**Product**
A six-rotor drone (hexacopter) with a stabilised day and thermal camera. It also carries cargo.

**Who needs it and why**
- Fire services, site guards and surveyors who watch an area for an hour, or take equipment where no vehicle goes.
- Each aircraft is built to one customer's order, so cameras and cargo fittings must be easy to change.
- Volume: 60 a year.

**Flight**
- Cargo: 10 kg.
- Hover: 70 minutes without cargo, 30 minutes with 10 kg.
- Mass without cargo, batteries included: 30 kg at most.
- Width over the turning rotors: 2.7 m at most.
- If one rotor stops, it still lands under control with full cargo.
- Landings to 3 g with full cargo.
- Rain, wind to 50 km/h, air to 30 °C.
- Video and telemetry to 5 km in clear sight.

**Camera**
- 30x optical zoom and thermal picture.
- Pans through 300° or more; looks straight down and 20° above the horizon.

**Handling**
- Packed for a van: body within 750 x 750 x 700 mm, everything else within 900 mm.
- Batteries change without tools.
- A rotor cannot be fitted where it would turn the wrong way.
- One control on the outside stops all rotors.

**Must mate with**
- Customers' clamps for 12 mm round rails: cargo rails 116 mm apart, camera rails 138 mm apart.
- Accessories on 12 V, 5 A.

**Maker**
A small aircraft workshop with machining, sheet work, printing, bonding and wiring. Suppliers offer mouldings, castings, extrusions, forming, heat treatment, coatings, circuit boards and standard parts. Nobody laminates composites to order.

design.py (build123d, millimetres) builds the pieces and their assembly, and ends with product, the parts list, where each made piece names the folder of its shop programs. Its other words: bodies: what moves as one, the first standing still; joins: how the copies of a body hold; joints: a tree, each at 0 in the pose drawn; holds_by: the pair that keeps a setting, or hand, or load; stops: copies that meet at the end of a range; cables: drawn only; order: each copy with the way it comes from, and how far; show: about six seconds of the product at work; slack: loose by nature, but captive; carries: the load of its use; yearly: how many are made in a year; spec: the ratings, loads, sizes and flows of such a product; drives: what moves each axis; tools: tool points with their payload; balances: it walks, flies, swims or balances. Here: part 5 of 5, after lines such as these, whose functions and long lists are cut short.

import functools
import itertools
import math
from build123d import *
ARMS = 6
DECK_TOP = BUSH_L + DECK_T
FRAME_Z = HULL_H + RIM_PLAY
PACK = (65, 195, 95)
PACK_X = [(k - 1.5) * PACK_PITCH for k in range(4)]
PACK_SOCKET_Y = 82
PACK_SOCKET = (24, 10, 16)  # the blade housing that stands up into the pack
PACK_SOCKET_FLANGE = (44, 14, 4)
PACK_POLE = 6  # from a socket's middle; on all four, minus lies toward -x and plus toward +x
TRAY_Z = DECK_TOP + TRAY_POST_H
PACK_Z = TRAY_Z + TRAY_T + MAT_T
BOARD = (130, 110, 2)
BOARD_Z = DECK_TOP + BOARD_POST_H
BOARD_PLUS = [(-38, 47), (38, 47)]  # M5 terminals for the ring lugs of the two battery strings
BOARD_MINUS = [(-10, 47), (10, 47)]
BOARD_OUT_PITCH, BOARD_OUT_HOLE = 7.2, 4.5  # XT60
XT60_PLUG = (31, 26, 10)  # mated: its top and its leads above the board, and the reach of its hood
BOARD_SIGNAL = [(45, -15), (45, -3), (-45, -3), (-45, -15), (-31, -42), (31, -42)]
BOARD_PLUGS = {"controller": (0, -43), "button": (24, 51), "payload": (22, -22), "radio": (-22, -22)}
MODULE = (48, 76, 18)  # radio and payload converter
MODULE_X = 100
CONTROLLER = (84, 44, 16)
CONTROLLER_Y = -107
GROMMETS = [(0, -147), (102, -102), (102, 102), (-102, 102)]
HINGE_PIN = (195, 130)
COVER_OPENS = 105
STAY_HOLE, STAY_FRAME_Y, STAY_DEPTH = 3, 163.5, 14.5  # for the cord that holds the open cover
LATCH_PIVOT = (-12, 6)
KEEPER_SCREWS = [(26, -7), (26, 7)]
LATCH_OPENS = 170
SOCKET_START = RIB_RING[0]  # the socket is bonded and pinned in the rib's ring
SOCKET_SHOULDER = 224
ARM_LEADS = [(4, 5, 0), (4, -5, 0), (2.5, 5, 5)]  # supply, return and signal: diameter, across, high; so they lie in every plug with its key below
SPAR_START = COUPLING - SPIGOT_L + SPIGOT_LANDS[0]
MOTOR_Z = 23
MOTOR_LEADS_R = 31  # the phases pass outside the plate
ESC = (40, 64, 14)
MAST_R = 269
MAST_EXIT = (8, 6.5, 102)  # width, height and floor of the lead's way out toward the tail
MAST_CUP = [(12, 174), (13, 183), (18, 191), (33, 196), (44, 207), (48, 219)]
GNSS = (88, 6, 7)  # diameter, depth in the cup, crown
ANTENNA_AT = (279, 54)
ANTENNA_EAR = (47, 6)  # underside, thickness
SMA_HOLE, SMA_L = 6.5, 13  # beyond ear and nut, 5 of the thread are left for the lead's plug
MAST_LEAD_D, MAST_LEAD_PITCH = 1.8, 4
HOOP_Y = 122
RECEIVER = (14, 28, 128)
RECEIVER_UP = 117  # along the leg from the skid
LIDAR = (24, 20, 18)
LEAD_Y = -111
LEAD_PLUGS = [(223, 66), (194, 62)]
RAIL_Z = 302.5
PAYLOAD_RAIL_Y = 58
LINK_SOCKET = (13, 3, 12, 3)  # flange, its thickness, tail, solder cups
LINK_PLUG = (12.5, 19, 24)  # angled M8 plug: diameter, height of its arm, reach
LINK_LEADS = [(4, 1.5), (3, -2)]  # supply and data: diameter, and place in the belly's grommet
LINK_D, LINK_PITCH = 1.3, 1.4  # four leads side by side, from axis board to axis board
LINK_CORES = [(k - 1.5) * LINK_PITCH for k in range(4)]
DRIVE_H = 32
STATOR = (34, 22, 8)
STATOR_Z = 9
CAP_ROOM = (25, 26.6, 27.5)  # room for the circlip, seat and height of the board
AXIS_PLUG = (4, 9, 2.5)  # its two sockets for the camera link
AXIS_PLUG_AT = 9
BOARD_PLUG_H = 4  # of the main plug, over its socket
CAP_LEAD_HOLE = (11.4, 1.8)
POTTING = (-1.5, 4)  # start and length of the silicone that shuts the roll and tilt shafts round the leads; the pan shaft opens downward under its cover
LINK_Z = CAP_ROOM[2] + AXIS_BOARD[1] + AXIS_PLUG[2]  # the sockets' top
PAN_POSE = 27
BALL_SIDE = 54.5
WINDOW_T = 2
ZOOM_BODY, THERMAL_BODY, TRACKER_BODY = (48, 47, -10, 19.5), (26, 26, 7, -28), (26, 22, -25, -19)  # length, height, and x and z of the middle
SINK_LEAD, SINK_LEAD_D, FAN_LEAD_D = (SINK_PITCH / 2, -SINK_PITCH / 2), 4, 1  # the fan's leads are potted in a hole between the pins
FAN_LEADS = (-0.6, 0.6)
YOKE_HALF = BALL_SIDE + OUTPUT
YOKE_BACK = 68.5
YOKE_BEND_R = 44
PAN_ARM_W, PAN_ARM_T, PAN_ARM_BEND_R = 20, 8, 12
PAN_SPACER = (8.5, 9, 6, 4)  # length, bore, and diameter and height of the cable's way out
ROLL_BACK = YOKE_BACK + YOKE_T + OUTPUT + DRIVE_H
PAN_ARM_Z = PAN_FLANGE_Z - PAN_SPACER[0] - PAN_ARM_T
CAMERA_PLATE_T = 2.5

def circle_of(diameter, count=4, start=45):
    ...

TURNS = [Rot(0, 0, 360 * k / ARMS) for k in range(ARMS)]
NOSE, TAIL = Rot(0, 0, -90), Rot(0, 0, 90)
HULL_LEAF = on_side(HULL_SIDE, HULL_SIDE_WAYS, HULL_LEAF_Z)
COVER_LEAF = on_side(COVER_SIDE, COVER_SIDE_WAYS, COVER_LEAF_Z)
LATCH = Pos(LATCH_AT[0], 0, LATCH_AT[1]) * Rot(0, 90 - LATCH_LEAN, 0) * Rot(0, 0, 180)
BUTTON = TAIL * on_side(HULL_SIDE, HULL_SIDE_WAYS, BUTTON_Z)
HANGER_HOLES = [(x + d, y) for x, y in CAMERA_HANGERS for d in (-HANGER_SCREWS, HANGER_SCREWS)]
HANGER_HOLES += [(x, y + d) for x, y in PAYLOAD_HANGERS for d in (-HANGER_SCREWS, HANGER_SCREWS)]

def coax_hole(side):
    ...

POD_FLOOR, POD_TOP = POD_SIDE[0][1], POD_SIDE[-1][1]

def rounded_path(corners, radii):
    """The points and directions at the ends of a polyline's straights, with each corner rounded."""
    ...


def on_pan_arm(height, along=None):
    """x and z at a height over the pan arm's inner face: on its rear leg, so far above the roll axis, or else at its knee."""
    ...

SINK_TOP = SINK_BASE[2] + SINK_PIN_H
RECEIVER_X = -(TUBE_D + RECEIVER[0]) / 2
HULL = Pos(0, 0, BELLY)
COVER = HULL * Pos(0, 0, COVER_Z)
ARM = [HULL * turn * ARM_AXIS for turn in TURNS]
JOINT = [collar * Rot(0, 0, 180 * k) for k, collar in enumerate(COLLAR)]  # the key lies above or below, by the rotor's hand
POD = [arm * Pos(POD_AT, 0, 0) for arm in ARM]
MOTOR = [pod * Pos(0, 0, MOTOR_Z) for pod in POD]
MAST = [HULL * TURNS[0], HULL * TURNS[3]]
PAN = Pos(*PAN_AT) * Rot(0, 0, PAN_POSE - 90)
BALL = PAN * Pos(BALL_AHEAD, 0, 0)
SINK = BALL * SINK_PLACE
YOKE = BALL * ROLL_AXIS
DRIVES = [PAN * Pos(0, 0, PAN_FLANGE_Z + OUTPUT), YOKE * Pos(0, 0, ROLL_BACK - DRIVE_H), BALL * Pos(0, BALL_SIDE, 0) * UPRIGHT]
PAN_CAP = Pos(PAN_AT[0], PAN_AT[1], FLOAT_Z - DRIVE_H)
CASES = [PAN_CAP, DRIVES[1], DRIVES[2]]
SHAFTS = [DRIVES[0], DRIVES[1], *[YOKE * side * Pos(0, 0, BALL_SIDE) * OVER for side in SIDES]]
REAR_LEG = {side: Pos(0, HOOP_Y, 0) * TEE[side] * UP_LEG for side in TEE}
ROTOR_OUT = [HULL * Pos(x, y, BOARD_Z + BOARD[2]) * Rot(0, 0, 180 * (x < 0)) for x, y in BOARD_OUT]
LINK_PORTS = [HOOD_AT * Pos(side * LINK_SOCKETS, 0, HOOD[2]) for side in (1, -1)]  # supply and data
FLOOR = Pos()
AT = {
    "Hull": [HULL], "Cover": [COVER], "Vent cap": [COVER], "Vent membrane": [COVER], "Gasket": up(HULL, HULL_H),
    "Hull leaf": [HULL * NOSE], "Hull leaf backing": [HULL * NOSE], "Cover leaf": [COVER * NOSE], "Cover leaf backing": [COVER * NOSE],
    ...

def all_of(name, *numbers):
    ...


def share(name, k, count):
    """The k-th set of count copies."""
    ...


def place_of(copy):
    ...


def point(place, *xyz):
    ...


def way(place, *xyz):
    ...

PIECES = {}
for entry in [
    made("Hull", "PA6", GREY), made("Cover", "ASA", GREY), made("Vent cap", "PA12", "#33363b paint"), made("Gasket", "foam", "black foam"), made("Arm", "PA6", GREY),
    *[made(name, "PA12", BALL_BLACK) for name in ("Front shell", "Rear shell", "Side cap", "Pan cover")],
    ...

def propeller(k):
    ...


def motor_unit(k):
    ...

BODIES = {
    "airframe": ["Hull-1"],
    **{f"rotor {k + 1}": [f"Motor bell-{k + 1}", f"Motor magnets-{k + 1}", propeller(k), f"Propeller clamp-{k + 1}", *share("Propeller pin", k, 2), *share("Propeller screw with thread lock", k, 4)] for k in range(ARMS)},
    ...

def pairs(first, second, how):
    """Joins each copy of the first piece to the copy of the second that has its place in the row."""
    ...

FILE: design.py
JOINS = [join for first, second in [
    ("Vent cap", "Cover"), ("Vent membrane", "Cover"), ("Gasket", "Hull"), ("Stub seal", "Hull"), ("Arm socket", "Rib"), ("Plug carrier", "Arm socket"),
    ("Carrier pin", "Plug carrier"), ("Arm tube", "Arm spigot"), ("Motor mount", "Arm tube"),
    ("Pod backing", "Arm"), ("Tube bung", "Arm tube"), ("Pack guide", "Battery tray"), ("Pan cover", "Pan arm"), ("Ball seal", "Front shell"),
    ("Damping pad", "Deck"), ("Damping pad", "Controller plate"), ("Battery mat", "Battery tray"), ("Right mast foot", "Hull"), ("Left mast foot", "Hull"),
    ("Mast collar", ["Right mast foot-1", "Left mast foot-1"]), ("Mast tube", "Mast collar"), ("GNSS receiver", "Mast cup"), ("Front tee", "Skid"), ("Rear tee", "Skid"), ("Skid elbow", "Skid"),
    ("Front tee", ["Leg hoop-1"]), ("Rear tee", ["Leg hoop-2"]), ("Altimeter", "Altimeter housing"),
    ("Link hood", "Floating plate"), ("Shaft potting", all_of("Drive shaft", 2, 3)), ("Ball vent", "Rear shell"), ("Desiccant", "Video tracker"),
    ("Heat sink", "Rear shell"), ("Heat pad", "Heat sink"), ("Fan lead potting", "Heat sink"),
    ("Nose foam", "Skid"), ("Front foam", "Skid"), ("Rear foam", "Skid"), ("Tail foam", "Skid"), ("Hull leaf backing", "Hull"), ("Latch backing", "Hull"),
    ("Cover leaf backing", "Cover"), ("Keeper backing", "Cover"), ("Hull leaf", "Hull"), ("Latch pad", "Hull"), ("Cover leaf", "Cover"), ("Keeper pad", "Cover"),
    ("Gimbal stator", "Drive housing"), ("Axis board", "Drive cap"), ("Gimbal rotor", "Drive shaft"), ("Encoder magnet", "Drive shaft"),
    ("Zoom window", "Front shell"), ("Thermal window", "Front shell"),
    (all_of("Bearing inner ring")[:6], "Drive shaft"), (["Bearing inner ring-7"], "Idle shaft"),
] for join in pairs(first, second, "glue")]
# Dowels and outer rings are light presses, made sure with retaining compound
JOINS += [join for first, second in [
    ("Propeller pin", "Motor bell"), ("Arm key", "Arm spigot"), ("Socket pin", "Rib"), (all_of("Tube pin")[0::2], "Arm spigot"), (all_of("Tube pin")[1::2], "Motor mount"),
    ("Rail plug", all_of("Camera rail") + all_of("Payload rail")), ("Hinge pin", "Hull leaf"), ("Skid plug", "Skid"), ("Wire seal", "Hull"), ("Stop pin", "Drive housing"),
    ("Deck nut", "Deck"), ("Module stud", "Deck"), ("Rotor plug", "Rotor socket"),
    (all_of("Bearing outer ring", 1, 3, 5), "Drive housing"), (all_of("Bearing outer ring", 2, 4, 6), "Drive cap"),
] for join in pairs(first, second, "press")]
JOINS += pairs("Leg bracket", "Leg hoop", "clamp") + pairs("Bracket cap", "Leg hoop", "clamp") + pairs("Mount clamp", all_of("Camera rail", 1, 2, 1, 2), "clamp")
JOINS += pairs("Rail hanger", all_of("Camera rail", 1, 2, 1, 2) + all_of("Payload rail", 1, 1, 2, 2), "clamp")
JOINS += [[shell, held, "clamp"] for shell in ("Front shell-1", "Rear shell-1") for held in ("Drive housing-3", "Bearing outer ring-7")]
JOINS += pairs("Damper", "Damper ring", "snap") + pairs("Damper", "Floating plate", "snap") + pairs("Grommet", "Hull", "snap")
JOINS += pairs("Circlip", "Drive shaft", "snap") + pairs("Board plug", ["Axis board-1"], "snap") + pairs("Rotor socket", "Power board", "solder")
JOINS += pairs("Rotor fuse", "Power board", "solder") + pairs("Stop resistor", "Stop button body", "solder")
JOINS += pairs("Battery strap", "Battery pack", "tie") + pairs("Battery strap", "Battery tray", "tie")
JOINS += pairs("Cable tie", "Receiver", "tie") + pairs("Cable tie", ["Leg hoop-2"], "tie") + pairs("Lead strap", ["Leg hoop-1"], "tie")


def put(names, travel=30, side=(0, 0, 1), frame=None):
    """Steps for copies that come in along a direction of their own, or of frame; those that come the same way share a step."""
    steps = {}
    for copy in all_of(names) if isinstance(names, str) else names:
        steps.setdefault(tuple(way(frame or place_of(copy), *side)), []).append(copy)
    return [{"put": group, "from": list(direction), "travel": travel} for direction, group in steps.items()]


def together(names, travel, frame, side=(0, 0, 1)):
    return [{"put": names, "from": way(frame, *side), "travel": travel}]


def group(name, first, *steps):
    return [{"group": name, "steps": [{"put": [first]}, *itertools.chain(*steps)]}]


DOWN = (0, 0, -1)


def arm_steps(k):
    n, joint, pod = k + 1, JOINT[k], POD[k]
    return [
        *group(f"pod cover {n}", f"Pod cover-{n}", put([f"Speed controller-{n}"]), put(share("Pod cover screw with thread lock", k, 4)[:2], 10)),
        *group(f"motor mount {n}", f"Motor mount-{n}", put([f"Motor plate-{n}"], 10), put(share("Motor plate screw", k, 4), 10)),
        *group(f"spar {n}", f"Arm spigot-{n}", put([f"Arm seal-{n}"], 70, DOWN), put([f"Arm key-{n}"], 20), put([f"Arm tube-{n}"], 80), put([f"Tube pin-{2 * k + 1}"], 45),
               put([f"Arm plug-{n}"], 20, DOWN), put(share("Plug screw with thread lock", k, 2), 12), put([f"Tube bung-{n}"], 10)),
        *group(f"arm {n}", f"Arm-{n}", put([f"Arm collar-{n}"], 30, DOWN),
               [{"put": [copy], "path": [way(place_of(copy), -15, 0, 0), way(pod, 0, 0, -30)]} for copy in share("Pod backing", k, 3)],
               together([f"@motor mount {n}"], 60, pod, DOWN), together([f"@spar {n}"], 560, joint, DOWN), put([f"Tube pin-{2 * n}"], 45, DOWN),
               together(motor_unit(k), 40, pod), put(share("Propeller pin", k, 2), 20), put(share("Motor screw with thread lock", k, 4), 60), together([f"@pod cover {n}"], 30, pod, DOWN),
               put(share("Pod screw", k, 6) + share("Pod cover screw with thread lock", k, 4)[2:], 15)),
        *together([f"@arm {n}"], 80, joint), *put([f"Collar screw-{n}"], 10),
    ]


def drive_steps(k):
    n, place = k + 1, CASES[k]
    lower, upper = ([f"Bearing outer ring-{2 * k + i}", f"Bearing inner ring-{2 * k + i}"] for i in (1, 2))
    return [
        *group(f"drive cap {n}", f"Drive cap-{n}", together(upper, 10, place, DOWN)),
        *group(f"drive {n}", f"Drive housing-{n}", put([f"Stop pin-{n}"], 10, DOWN), together(lower, 30, place), together([f"Gimbal stator-{n}", *share("Gimbal winding", k, 2)], 25, place),
               put([f"Drive shaft-{n}"], 40, DOWN), put([f"Gimbal rotor-{n}"]), together([f"@drive cap {n}"], 15, place), put(share("Cap screw", k, 3), 10),
               put([f"Circlip-{n}"], 10), put([f"Encoder magnet-{n}"], 10), put([f"Axis board-{n}"], 10),
               [{"put": [f"Shaft potting-{k}"], "in_place": "poured"}] if k else put("Board plug", 10)),
    ]


def skid_steps(k):
    n, back = k + 1, (0, 1, 0)
    return [
        *group(f"skid {n}", f"Skid-{n}", *[put([f"{name}-{n}"], travel, back, FLOOR) for name, travel in
                                           (("Front tee", 440), ("Front foam", 420), ("Rear foam", 310), ("Rear tee", 200), ("Tail foam", 180), ("Skid elbow", 30))],
               [{"put": [f"Nose foam-{n}"], "along": f"Skid-{n}"}], put([f"Skid plug-{n}"], 15)),
        *together([f"@skid {n}"], 40, REAR_LEG[1 - 2 * k], DOWN),
    ]


def socket_steps(k):
    n, joint = k + 1, JOINT[k]
    return [
        *group(f"hull plug {n}", f"Plug carrier-{n}", put([f"Hull plug-{n}"], 20), put(share("Carrier screw", k, 2), 12)),
        *group(f"socket {n}", f"Arm socket-{n}", put([f"Stub seal-{n}"], 140, DOWN), together([f"@hull plug {n}"], 90, joint), put([f"Carrier pin-{n}"], 10)),
        *together([f"@socket {n}"], 150, joint), *put([f"Socket pin-{n}"], 60),
    ]


def rail_steps(rail, riders, side, plugs):
    return [*group(rail.lower(), rail, *[put([rider], 480, side if k < len(riders) / 2 else [-v for v in side], FLOOR) for k, rider in enumerate(riders)], put(plugs, 15)),
            *together([f"@{rail.lower()}"], 300, FLOOR, DOWN)]


def inside(copy, turn, frame):
    """A piece that comes down through the hull's opening and goes out to the wall."""
    return [{"put": [copy], "path": [way(frame, 0, 0, -15), way(turn, -60, 0, 0), [0, 0, 150]]}]


ORDER = [
    {"put": ["Hull-1"]},
    *inside("Hull leaf backing-1", NOSE, HULL * NOSE * HULL_LEAF), *put("Hull leaf", 30, frame=HULL * NOSE * HULL_LEAF), *put(share("Fitting screw", 0, 4), 20),
    *inside("Latch backing-1", TAIL, HULL * TAIL * LATCH), *put("Latch pad", 20, frame=HULL * TAIL * LATCH),
    *group("stop button", "Stop resistor-1", together(["Stop button body-1", "Stop button-1"], 10, HULL * BUTTON)), *together(["@stop button"], 30, HULL * BUTTON), {"put": ["Stop button nut-1"], "path": [way(HULL * BUTTON, 0, 0, -70), [0, 0, 100]]},
    *put("Grommet", 15), *put("Wire seal", 12),
    *group("deck", "Deck-1", put("Deck nut", 10), put("Module stud", 15, DOWN), put("Tray post"), put("Board post"), put("Post screw", 10)),
    {"put": ["@deck"], "path": [[0, 0, 30], [0, 8, 0], [0, 0, 110]]},
    *[{"put": [f"Rib-{k + 1}"], "path": [[0, 0, 10], way(TURNS[k], -17, 0, 0), [0, 0, 140]]} for k in range(ARMS)],
    *put(all_of("Belly bush")[:2 * ARMS], 10, DOWN), *put("Rib screw", 20),
    *[{"put": [f"Frame brace-{k + 1}"], "path": [way(end, -5, 0, 0), [0, 0, 100]]} for k, end in enumerate((NOSE, TAIL))], *put("Frame brace screw", 10),
    *[step for k in range(ARMS) for step in socket_steps(k)],
    *put(["Radio-1", "Payload converter-1"], 140), *put("Module nut", 140), *group("board", "Power board-1", put("Rotor socket", 10), put("Rotor fuse", 10)), *together(["@board"], 130, FLOOR),
    *put("Board screw", 130), *put("Rotor plug", 130), *put("Damping pad", 140),
    *group("flight controller", "Controller plate-1", put("Flight controller"), put("Controller screw", 10)), *together(["@flight controller"], 130, FLOOR),
    *group("tray", "Battery tray-1", put("Battery socket", 20, DOWN), put(all_of("Tray screw with thread lock")[:8], 10), put("Pack guide")), *together(["@tray"], 100, FLOOR),
    *put(all_of("Tray screw with thread lock")[8:], 90), *put("Battery mat", 90), *put("Top frame"), *put("Frame screw", 20), *put("Gasket", 10),
    *put("Right mast foot", 60, (0, 0.45, 0.9), ARM[0]), *put("Left mast foot", 60, (0, -0.45, 0.9), ARM[3]), *put("Saddle screw", 12),
    *put("Antenna", 20, DOWN), *put("Antenna nut", 12), *put("Mast collar", 20), *put("Mast screw"), *put("Mast tube", 20), *put("Mast cup", 25), *put("GNSS receiver", 15),
    *put("Mast bolt", 35), *put("Mast nut", 10),
    *put(all_of("Belly bush")[2 * ARMS:-len(HANGER_HOLES)], 10, DOWN), *put(all_of("Belly bush")[-len(HANGER_HOLES):], 10, DOWN),
    *put("Leg bracket", 20, DOWN, FLOOR), *put(share("Bracket screw", 0, 8)), *put("Leg hoop", 40, DOWN), *put("Bracket cap", 20, DOWN, FLOOR), *put(share("Bracket screw", 1, 8)),
    *put("Hanger post", 20, DOWN),
    *[step for k in range(2) for step in rail_steps(f"Camera rail-{k + 1}", [f"Rail hanger-{k + 1}", f"Mount clamp-{k + 1}", f"Mount clamp-{k + 3}", f"Rail hanger-{k + 3}"], (0, -1, 0),
                                                     share("Rail plug", k, 2))],
    *[step for k in range(2) for step in rail_steps(f"Payload rail-{k + 1}", share("Rail hanger", k + 2, 2), (-1, 0, 0), share("Rail plug", k + 2, 2))],
    *put("Hanger screw", 70), *put("Clamp screw", 22),
    *group("altimeter", "Altimeter housing-1", put("Altimeter", 25, DOWN)), *together(["@altimeter"], 100, REAR_LEG[-1], DOWN),
    *skid_steps(0), *skid_steps(1), *put("Leg bolt"), *put("Altimeter bolt", 40), *put("Leg nut", 10), *put("Cross brace", 20, DOWN), *put("Brace bolt"), *put("Brace nut", 10),
    *put("Receiver", 20, (-1, 0, 0)), {"put": all_of("Cable tie") + ["Lead strap-1"], "in_place": "tied"}, *put("Video plug", 30, DOWN), *put("Power plug", 30, DOWN),
    *drive_steps(0), *drive_steps(1), *drive_steps(2),
    *group("idler", "Idle shaft-1", together(["Bearing outer ring-7", "Bearing inner ring-7"], 35, SHAFTS[3])),
    *group("cameras", "Camera plate-1", together(["@drive 3"], 20, CASES[2], DOWN), put("Tilt drive screw", 10),
           put(["Zoom camera-1", "Thermal camera-1", "Video tracker-1"], 20, (0, -1, 0)), put(all_of("Plate screw")[8:], 40), put("Desiccant", 10)),
    *group("rear shell", "Rear shell-1", put("Heat sink", 60, DOWN), put("Ball fan", 20), put("Fan guard", 10), put("Fan screw", 20), put("Fan lead potting", 5, DOWN),
           put("Heat pad", 40), put("Ball vent", 5)),
    *group("ball", "Front shell-1", put("Zoom window", 10), put("Thermal window", 10), put("Balance weight", 40), put("Weight screw", 40), put("Ball seal", 10, (-1, 0, 0), BALL),
           together(["@cameras"], 70, BALL, (-1, 0, 0)), together(["@idler"], 70, BALL, (-1, 0, 0)),
           together(["@rear shell"], 70, BALL, (-1, 0, 0)), put("Shell screw", 50)),
    *group("damper ring", "Damper ring-1", put("Damper post"), put(share("Mount screw", 0, 4), 10), put("Damper", 20)),
    *group("link hood", "Link hood-1", put(["Supply socket-1", "Data socket-1"], 20), put("Link nut", 30)),
    *group("floating plate", "Floating plate-1", together(["@link hood"], 10, FLOOR), put("Hood screw", 12)),
    *group("gimbal", "Pan arm-1", put("Pan cover", 60), put("Pan spacer", 20), together(["@drive 1"], 15, CASES[0]), put("Pan screw", 25),
           together(["@drive 2"], 30, CASES[1], DOWN), put("Roll drive screw", 15),
           put("Yoke", 30, DOWN), put(share("Plate screw", 1, 4), 10), together(["@ball"], 100, YOKE, DOWN), put("Side cap", 15), put("Gimbal screw", 12),
           together(["@damper ring"], 30, FLOOR), together(["@floating plate"], 30, FLOOR), put(share("Plate screw", 0, 4), 10), put("Mount plate", 20), put(share("Mount screw", 1, 4), 12)),
    *together(["@gimbal"], 30, FLOOR, DOWN), *put(all_of("Mount screw")[8:], 12), {"put": ["Supply plug-1", "Data plug-1"], "path": [[0, 0, 21], [0, -200, 0]]},
    *[step for k in range(ARMS) for step in arm_steps(k)],
    *put("Battery pack", 90), {"put": all_of("Battery strap"), "in_place": "tied"},
    *group("cover", "Cover-1", put("Vent cap", 10), put("Vent membrane", 10, DOWN), put("Cover leaf backing", 20, DOWN, COVER * NOSE * COVER_LEAF), put("Cover leaf", 20, frame=COVER * NOSE * COVER_LEAF),
           put(share("Fitting screw", 1, 4), 20), put("Keeper backing", 20, DOWN, HULL * TAIL * LATCH), put("Keeper pad", 20, frame=HULL * TAIL * LATCH), put("Latch keeper", 15),
           put("Keeper screw", 20)),
    *together(["@cover"], 40, FLOOR), *put("Hinge pin"), *together(["Latch bracket-1", "Latch handle-1"], 20, HULL * TAIL * LATCH), *put(all_of("Fitting screw")[8:], 20),
    *put([propeller(k) for k in range(ARMS)], 20), *put("Propeller clamp", 10), *put("Propeller screw with thread lock"),
]


def cable(d, colour, corners, on="airframe", radius=None, start=None, end=None, fast=(1, 1)):
    """A cable through rounded corners; it lies on one body, and so many points of its start and its end may lie on another."""
    path = rounded_path(corners, radius if isinstance(radius, list) else [radius or 3.1 * d] * len(corners))
    bodies = [*[start or on] * fast[0], *[on] * (len(path) - sum(fast)), *[end or on] * fast[1]]
    return {"d": d, "finish": f"{colour} rubber", "through": [[body, [round(v, 3) for v in p], [round(v, 4) for v in w]] for body, (p, w) in zip(bodies, path)]}


def link(corners, *more, **fast):
    """The camera link: supply and return in 22 AWG with PTFE insulation, between a bundle for CAN and one for Ethernet."""
    return [cable(LINK_D, colour, corners(across), *more, **fast) for across, colour in zip(LINK_CORES, ("white", "red", "black", "blue"))]


def twisted(across, high, share_of_turn):
    """A lead's place in a bundle that is turned about the arm's axis."""
    return tuple(Vector(across, high).rotate(Axis.Z, 180 * share_of_turn))[:2]


def points(place, *corners):
    return [point(place, *corner) for corner in corners]


def mirrored(side, corners):
    return [(side * x, y, z) for x, y, z in corners]


# Supply rails
#   44.4 V (50.4 V full), 90 A loaded and 220 A at peak: four fused packs, two in series and two such strings in parallel, by 8 AWG leads with ring lugs to the power board.
#     All four packs face the same way: in each string the pack toward -x gives minus to the board, a link joins its plus to the next pack's minus, and that pack gives plus.
#     These leads have a loop, so that the tray lifts clear of the board, and their screws are reached through the tray. Shunts on the board measure the current.
#     The board's main switch is on unless the stop button at the tail is latched in, which cuts all drives; a broken or chattering lead cuts nothing.
#     By the resistor across the button the board tells a broken lead, and then refuses to start.
#     When the button is let out, resistors charge the rail before the main switch closes.
#   Each rotor: slow fuse of 60 A and angled XT60 plug on the power board -> two 12 AWG leads (42 A at peak) and a signal pair -> the arm's plug -> 60 A speed controller in the pod -> three phases.
#     The supply lies on the same contact of all twelve plugs. Where the key lies above, the leads make a half turn in the socket, and another in the tube.
#     The controller limits its own current and senses the rotor from the windings; there is no brake or encoder.
#     The flight controller holds six rotors to 3.5 N m, or 220 A in all; when one is lost, four at 4 N m draw 168 A.
#   5 V 1.4 A from two fused regulators of 1.5 A on the power board, either of which carries all: the flight controller,
#     and from it both GNSS receivers, the control receiver and the altimeter.
#   44.4 V, fused, from the power board: the radio (0.2 A; two coaxial leads to the rod antennas) and the payload converter (2.4 A, 3.6 A at peak).
#   12 V from the payload converter: two outputs that the flight controller switches, for the gimbal behind a slow fuse of 5 A, and for the second payload's plug on the front leg behind one of 7.5 A.
#     A control lead of three cores brings both enables and their return from two auxiliary outputs of the flight controller to the converter.
#     Their video and data leads end at the radio. The gimbal (3.9 A rated, 6.9 A for a second) unplugs at two M8 sockets on its mount; the supply has two pins a pole.
#     The camera link (2.9 A rated, 4.9 A at peak, in 0.35 mm2) runs from axis board to axis board through the hollow shafts; each board drives its motor (2 A at peak) and reads its ring magnet.
#     The video tracker feeds the heat sink's fan. In still air of 30 C the cameras' cases reach 51 C, and 55 C in the sun; above 60 C the tracker puts them to sleep.
LINK_END, LINK_OUT = AXIS_PLUG[0] / 2 - AXIS_PLUG_AT, LINK_Z - 0.5  # in a drive: the face of the socket toward the shaft, and the height of its leads
BOARD_TOP = BOARD_Z + BOARD[2]
CABLES = []
ROTOR_LEAD_Z = BOARD_TOP + XT60_PLUG[1]
SIGNAL_BY = [(68, -19, 31), (48, 40, 31), (-48, 40, 31), (-68, -19, 31), (-38, -62, 34), (38, -62, 34)]  # past the plugs
ROTOR_TURNS = [0, 1, -1, 0, 1, -1]  # the way that a pair turns as it leaves its plug
for k in range(ARMS):
    turn, half = HULL * TURNS[k], k % 2
    for (d, across, high), colour in zip(ARM_LEADS, ("red", "black", "white")):
        pin_y = math.copysign(BOARD_OUT_PITCH / 2, across)
        start = (points(HULL, (*BOARD_SIGNAL[k], BOARD_TOP), (*BOARD_SIGNAL[k], SIGNAL_BY[k][2]), SIGNAL_BY[k]) if colour == "white" else
                 points(ROTOR_OUT[k], (XT60_PLUG[2], pin_y, XT60_PLUG[1]), (33 - ROTOR_TURNS[k] * pin_y, pin_y, XT60_PLUG[1])))
        way_in = [(SOCKET_START + 10, across, high - 4), (SOCKET_START + 30, *twisted(across, high, half / 2)), (SOCKET_START + 50, *twisted(across, high, half))]
        way_out = [(SPAR_START + along, *twisted(across, high, half * share_of_turn)) for along, share_of_turn in ((4, 1), (100, 1), (250, 0.5), (400, 0))]
        CABLES += [cable(d, colour, start + points(turn, (124, across, ROTOR_LEAD_Z + high)) + points(ARM[k], *way_in, (SOCKET_SHOULDER - 8, *twisted(across, high, half)))),
                   cable(d, colour, points(ARM[k], *way_out[:1 + 3 * half]) + points(POD[k], (-14, across, high), (2, across, POD_FLOOR + ESC[2])))]
    CABLES += [cable(3.5, "black", points(POD[k], (MOTOR_LEADS_R, y, POD_FLOOR + ESC[2]), (MOTOR_LEADS_R, y, MOTOR_Z))) for y in (-5, 0, 5)]
for side, low, high, plus, minus in zip((-1, 1), PACK_X[::2], PACK_X[1::2], BOARD_PLUS, BOARD_MINUS):
    face, z = PACK_SOCKET_Y - PACK_SOCKET_FLANGE[1] / 2, TRAY_Z - 7
    minus_loop = [(49, 48, z + 3), (49, -8, z), (minus[0], -8, z)] if side > 0 else [(-114, -22, z), (minus[0], -22, z)]
    plus_loop = [(114, -12, z), (74, -12, z)] if side > 0 else [(high + PACK_POLE, -12, z + 2), (-74, -12, z + 2)]
    CABLES += [cable(6, "black", points(HULL, (low - PACK_POLE, face, z), *minus_loop, (*minus, z), (*minus, BOARD_TOP))),
               cable(6, "red", points(HULL, (high + PACK_POLE, face, z), *plus_loop, (side * 74, 40, z), (*plus, z - 5), (*plus, BOARD_TOP))),
               cable(6, "red", points(HULL, (low + PACK_SOCKET[0] / 2, PACK_SOCKET_Y, z), (high - PACK_SOCKET[0] / 2, PACK_SOCKET_Y, z)))]
    hole, rear, pitch, exit_z = MAST[side < 0] * coax_hole(side), CONTROLLER_Y + CONTROLLER[1] / 2, MAST_LEAD_PITCH / 2, MAST_EXIT[2] + 2
    CABLES += [cable(MAST_LEAD_D, "black", points(HULL, *mirrored(side, [(MAST_R, 3, MAST_CUP[-1][1] - GNSS[1]), (MAST_R, 3, exit_z), (MAST_R, 20, exit_z), (252, 46, 88)]))
                     + points(hole, (0, -pitch, 14), (0, -pitch, -12))
                     + points(HULL, *mirrored(side, [(190, 42, 66), (160, 42, 30), (135, 35, 22), (135, -60, 22), (126, -88, 22), (60, CONTROLLER_Y, 22), (CONTROLLER[0] / 2, CONTROLLER_Y, 22)]))),
               cable(MAST_LEAD_D, "black", points(HULL, *mirrored(side, [(*ANTENNA_AT, ANTENNA_EAR[0] + SMA_L), (*ANTENNA_AT, 74)])) + points(hole, (0, pitch, 20), (0, pitch, -12))
                     + points(HULL, *mirrored(side, [(190, 44, 62), (160, 45, 30), (125, 55, 30)]), (-MODULE_X + 14 * side, 55, 28), (-MODULE_X + 10 * side, 50, 15),
                              (-MODULE_X + 10 * side, MODULE[1] / 2, 15)))]
    start = (points(REAR_LEG[1], (RECEIVER_X, 8, RECEIVER_UP + RECEIVER[2] / 2), (RECEIVER_X, 8, 190), (0, 9, 215)) if side > 0 else
             points(AT["Altimeter"][0], (4, 9, LIDAR[2]), (4, 9, 72)) + points(REAR_LEG[-1], (0, 9.5, 130)))
    CABLES += [cable(2.5, "black", start + points(HULL, *mirrored(side, [(148, HOOP_Y - 9 * side, -32), (132, HOOP_Y - 10 * side, -36), (*GROMMETS[2], -30), (*GROMMETS[2], 24), (72, 58, 24), (38, 28, 41),
                                                                        (22, -56, 42), (22, -72, 22), (22, rear, 22)])))]
    CABLES += [cable(1.5, "white", points(HULL * BUTTON, (2.5 * side, 0, -23), (2.5 * side, 0, -55))
                     + points(HULL, (15 + side, 120, 33), (BOARD_PLUGS["button"][0] + side, BOARD_PLUGS["button"][1], 33), (BOARD_PLUGS["button"][0] + side, BOARD_PLUGS["button"][1], BOARD_TOP)))]
    (x, y), pitch = (BOARD_PLUGS["payload"], 2) if side > 0 else (BOARD_PLUGS["radio"], 1.25)
    CABLES += [cable(2, colour, points(HULL, (x + dx, y, BOARD_TOP), (x + dx, y, 38), (side * MODULE_X + dx, y, 38), (side * MODULE_X + dx, y, DECK_TOP + MODULE[2])))
               for dx, colour in ((-pitch, "red"), (pitch, "black"))]
FRONT = -MODULE[1] / 2
DUCT_Z = PAN_ARM_Z + PAN_ARM_T + PAN_SPACER[3]
STAY_Z, STAY_LOOP = PACK_Z + PACK[2] + 3, -99
CABLES += [
    cable(3, "grey", points(HULL, (*BOARD_PLUGS["controller"], BOARD_TOP), (*BOARD_PLUGS["controller"], 34), (-12, -60, 34), (-12, -75, 21), (-12, rear, 21))),
    cable(3, "blue", points(HULL, (-MODULE_X, FRONT, 16), (-MODULE_X, -56, 16), (-34, -68, 21), (-34, rear, 21))),
    cable(3, "grey", points(HULL, (MODULE_X - 19, FRONT, 12), (MODULE_X - 19, -58, 12), (34, -68, 21), (34, rear, 21))),  # the payload converter's control lead
    *[cable(d, colour, points(HULL, (side * (MODULE_X - 12), FRONT, 16), (side * (MODULE_X - 12), -56, 16), (side * 60, -72, 37), (x, GROMMETS[0][1], 37), (x, GROMMETS[0][1], -16))
            + points(port, *[(0, -LINK_PLUG[2] - out, LINK_PLUG[1] + rise) for out, rise in ((14, 26), (14, 0), (0, 0))]))
      for (d, x), colour, side, port in zip(LINK_LEADS, ("black", "blue"), (1, -1), LINK_PORTS)],
    *[cable(LINK_D, colour, points(port, *[(0, math.copysign(LINK_PITCH / 2, y), -sum(LINK_SOCKET[2:]) - down) for down in (0, 4)])
            + points(PAN_CAP, *[(AXIS_PLUG_AT, y, LINK_Z + BOARD_PLUG_H + rise) for rise in (4, 0)]))
      for y, colour, port in zip(LINK_CORES, ("white", "red", "black", "blue"), (LINK_PORTS[1], LINK_PORTS[0], LINK_PORTS[0], LINK_PORTS[1]))],
    cable(4.5, "#33363b", points(HULL, (-MODULE_X - 8, FRONT, 18), (-MODULE_X - 8, -56, 18), (-88, -103.25, 52), (102, -103.25, 52), (102, -103.25, -24))
          + points(FLOOR, (146, LEAD_Y, 303), (170, LEAD_Y, 260), (210, LEAD_Y, 214), (226, LEAD_Y, 165), (230, LEAD_Y, 122), (LEAD_PLUGS[0][0] + 1, LEAD_Y, 106), (LEAD_PLUGS[0][0] + 1, LEAD_Y, 98)),
          radius=14, end="video plug"),

    cable(2.9, "#33363b", points(HULL, (MODULE_X + 8, FRONT, 17), (MODULE_X + 8, -56, 17), (102, -82, 28), (102, -99.5, 28), (102, -99.5, -28))
          + points(FLOOR, (142, LEAD_Y, 298), (202, LEAD_Y, 172), (194, LEAD_Y, 110), (LEAD_PLUGS[1][0], LEAD_Y, 80)), end="power plug"),
    *link(lambda s: points(CASES[0], (LINK_END, s, LINK_OUT), (0, s, LINK_OUT))
          + points(PAN, (0, s, DUCT_Z), *[(x, s, z) for x, z in (on_pan_arm(DUCT_Z - PAN_ARM_Z), on_pan_arm(DUCT_Z - PAN_ARM_Z, AXIS_PLUG_AT))]) + points(CASES[1], (AXIS_PLUG_AT, s, LINK_Z)),
          "pan arm", [4, 4, PAN_ARM_BEND_R + DUCT_Z - PAN_ARM_Z, 4], "airframe", fast=(3, 1)),
    *link(lambda s: points(CASES[1], (LINK_END, s, LINK_OUT), (0, s, LINK_OUT))
          + points(YOKE, (s, 0, ROLL_BACK - DRIVE_H + sum(POTTING) + 1), (s, 0, YOKE_BACK - 2), (s, YOKE_HALF - 1.2, YOKE_BACK - 2), (s, YOKE_HALF - 1.2, 23), (s, YOKE_HALF + 1.6, 16),
                   (s, YOKE_HALF + 1.6, 0), (s, BALL_SIDE - sum(POTTING) - 1, 0))
          + points(CASES[2], (0, s, LINK_OUT), (LINK_END, s, LINK_OUT)),
          "yoke", [4, 20, 4, YOKE_BEND_R - 1.5, 5, 5, 4, 20, 4], "pan arm", "ball", fast=(3, 3)),
    *link(lambda s: points(CASES[2], (AXIS_PLUG_AT, s, LINK_Z), (AXIS_PLUG_AT, s, DRIVE_H + CAMERA_PLATE_T)), "ball"),
    *[cable(FAN_LEAD_D, colour, points(SINK, *[(SINK_LEAD[0] + x, y, z) for y, z in ((TRACKER_BODY[3] + TRACKER_BODY[1] / 2, -3.5), (SINK_LEAD[1], -3.5), (SINK_LEAD[1], SINK_TOP))]), "ball")
      for x, colour in zip(FAN_LEADS, ("red", "black"))],
    cable(1.6, "black", points(BALL, (-25, 0, -4), (-25, 0, -8)), "ball"), cable(1.6, "black", points(BALL, (-6, 0, -22), (-12, 0, -22)), "ball"),
    cable(1.6, "black", points(BALL, (4, 0, -4), (4, 0, -15)), "ball"),
    cable(2, "orange", points(HULL, (0, STAY_FRAME_Y, FRAME_Z), (0, STAY_FRAME_Y, 139), (-8, 100, STAY_Z), (-8, STAY_LOOP, STAY_Z), (8, STAY_LOOP, STAY_Z), (8, 100, STAY_Z))
          + points(HULL * TAIL * LATCH, *[(KEEPER_SCREWS[0][0] + x, 0, -STAY_DEPTH) for x in (14, -4)]), end="cover"),  # the cover's stay, slack on the packs
    *[cable(0.7, "red", points(place * Pos(CAP_LEAD_HOLE[0], 0, 0), (x, y, STATOR_Z + STATOR[2] + 1), (x, y, CAP_ROOM[2])), body)
      for place, body in zip(CASES, ("airframe", "pan arm", "ball")) for x, y in circle_of(0.9, 3)],
]


def hinge(name, on, moves, place, axis=(0, 0, 1), **more):
    return {"name": name, "type": "hinge", "on": on, "moves": moves, "at": point(place, 0, 0, 0), "axis": way(place, *axis), **more}


def rotors(turns):
    return {f"rotor {k + 1}": 360 * turns * (-1) ** k for k in range(ARMS)}


product = {
    "name": "Hexacopter drone with gimbal camera",
    "yearly": 60,
    "pieces": PIECES,
    "bodies": BODIES,
    "joins": JOINS,
    "joints": [
        *[hinge(f"rotor {k + 1}", "airframe", f"rotor {k + 1}", MOTOR[k]) for k in range(ARMS)],
        hinge("pan", "airframe", "pan arm", DRIVES[0], range=[-170 - PAN_POSE, 170 - PAN_POSE]),
        hinge("roll", "pan arm", "yoke", DRIVES[1], range=[-40, 40]),
        hinge("tilt", "yoke", "ball", BALL, (0, 1, 0), range=[-30, 90]),
        hinge("latch", "airframe", "latch", HULL * TAIL * LATCH * Pos(LATCH_PIVOT[0], 0, LATCH_PIVOT[1]), (0, -1, 0), range=[0, LATCH_OPENS], holds_by=["Latch handle-1", "Latch keeper-1"]),
        hinge("cover", "airframe", "cover", HULL * NOSE * Pos(HINGE_PIN[0], 0, HINGE_PIN[1]), (0, 1, 0), range=[0, COVER_OPENS], after={"latch": 90}, holds_by="hand"),
        {"name": "stop button", "type": "slide", "on": "airframe", "moves": "button", "at": point(HULL * BUTTON, 0, 0, 0), "axis": way(HULL * BUTTON, *DOWN), "range": [0, 1.5],
         "holds_by": ["Stop button-1", "Stop button body-1"]},
        *[{"name": name.lower(), "type": "ball", "on": "airframe", "moves": name.lower(), "at": point(AT[name][0], *neck), "axis": [0, 0, 1], "slack": True}
          for name, neck in (("Video plug", (1, 0, 32)), ("Power plug", (0, 0, 18)))],
    ],
    # The stay among the cables comes taut at 100 degrees and takes the load; the leaves' stop only backs it up
    "stops": [{"joint": "cover", "at": COVER_OPENS, "between": ["Cover leaf-1", "Hull leaf-1"]}],
    # A rotor hovers at 1.5 N m empty and 2.1 with 10 kg, 85% of its rating; at the 3.5 N m that they may use together the six lift 1.6 times the loaded weight
    # The gimbal's ranges are the controller's; its stop pins meet beyond them, at 171 in pan, 43 in roll, and 113 up and 153 down in tilt
    "drives": [
        *[{"joint": f"rotor {k + 1}", "by": [f"Motor stator-{k + 1}", f"Motor magnets-{k + 1}"], "rated": 2.5, "peak": 4, "speed": 24000} for k in range(ARMS)],
        *[{"joint": joint, "by": [f"Gimbal stator-{k + 1}", f"Gimbal rotor-{k + 1}"], "rated": 0.1, "peak": 0.2, "speed": 120} for k, joint in enumerate(("pan", "roll", "tilt"))],
    ],
    "tools": [{"on": "Zoom window-1", "at": point(AT["Zoom window"][0], 0, 0, WINDOW_T), "payload_kg": 0},
              {"on": "Payload rail-1", "at": [0, -PAYLOAD_RAIL_Y, RAIL_Z], "payload_kg": 10}],  # the cargo hangs on both rails
    "balances": True,
    "carries": [{"on": all_of("Payload rail"), "newtons": 100}],
    "cables": CABLES,
    "order": ORDER,
    "show": [
        {"move": {**rotors(3), "pan": -70, "tilt": 20}, "seconds": 1.5, "steady": True},
        {"move": {**rotors(7), "pan": 110, "tilt": 60, "roll": 20}, "seconds": 2, "steady": True},
        {"move": {**rotors(10), "pan": 20, "tilt": -20, "roll": -25}, "seconds": 1.5, "steady": True},
        {"move": {**rotors(12), "pan": 0, "tilt": 0, "roll": 0}, "seconds": 1, "steady": True},
    ],
    "spec": {"grams": 23000, "volts": 44.4, "watts": 2400, "run_hours": 1.17, "use": "outdoor", "rpm": 2600,
             "loads": [{"on": "Motor plate-1", "newtons": 120, "way": way(MOTOR[0], 0, 0, 1), "at": point(MOTOR[0], 0, 0, 0)}]},
}
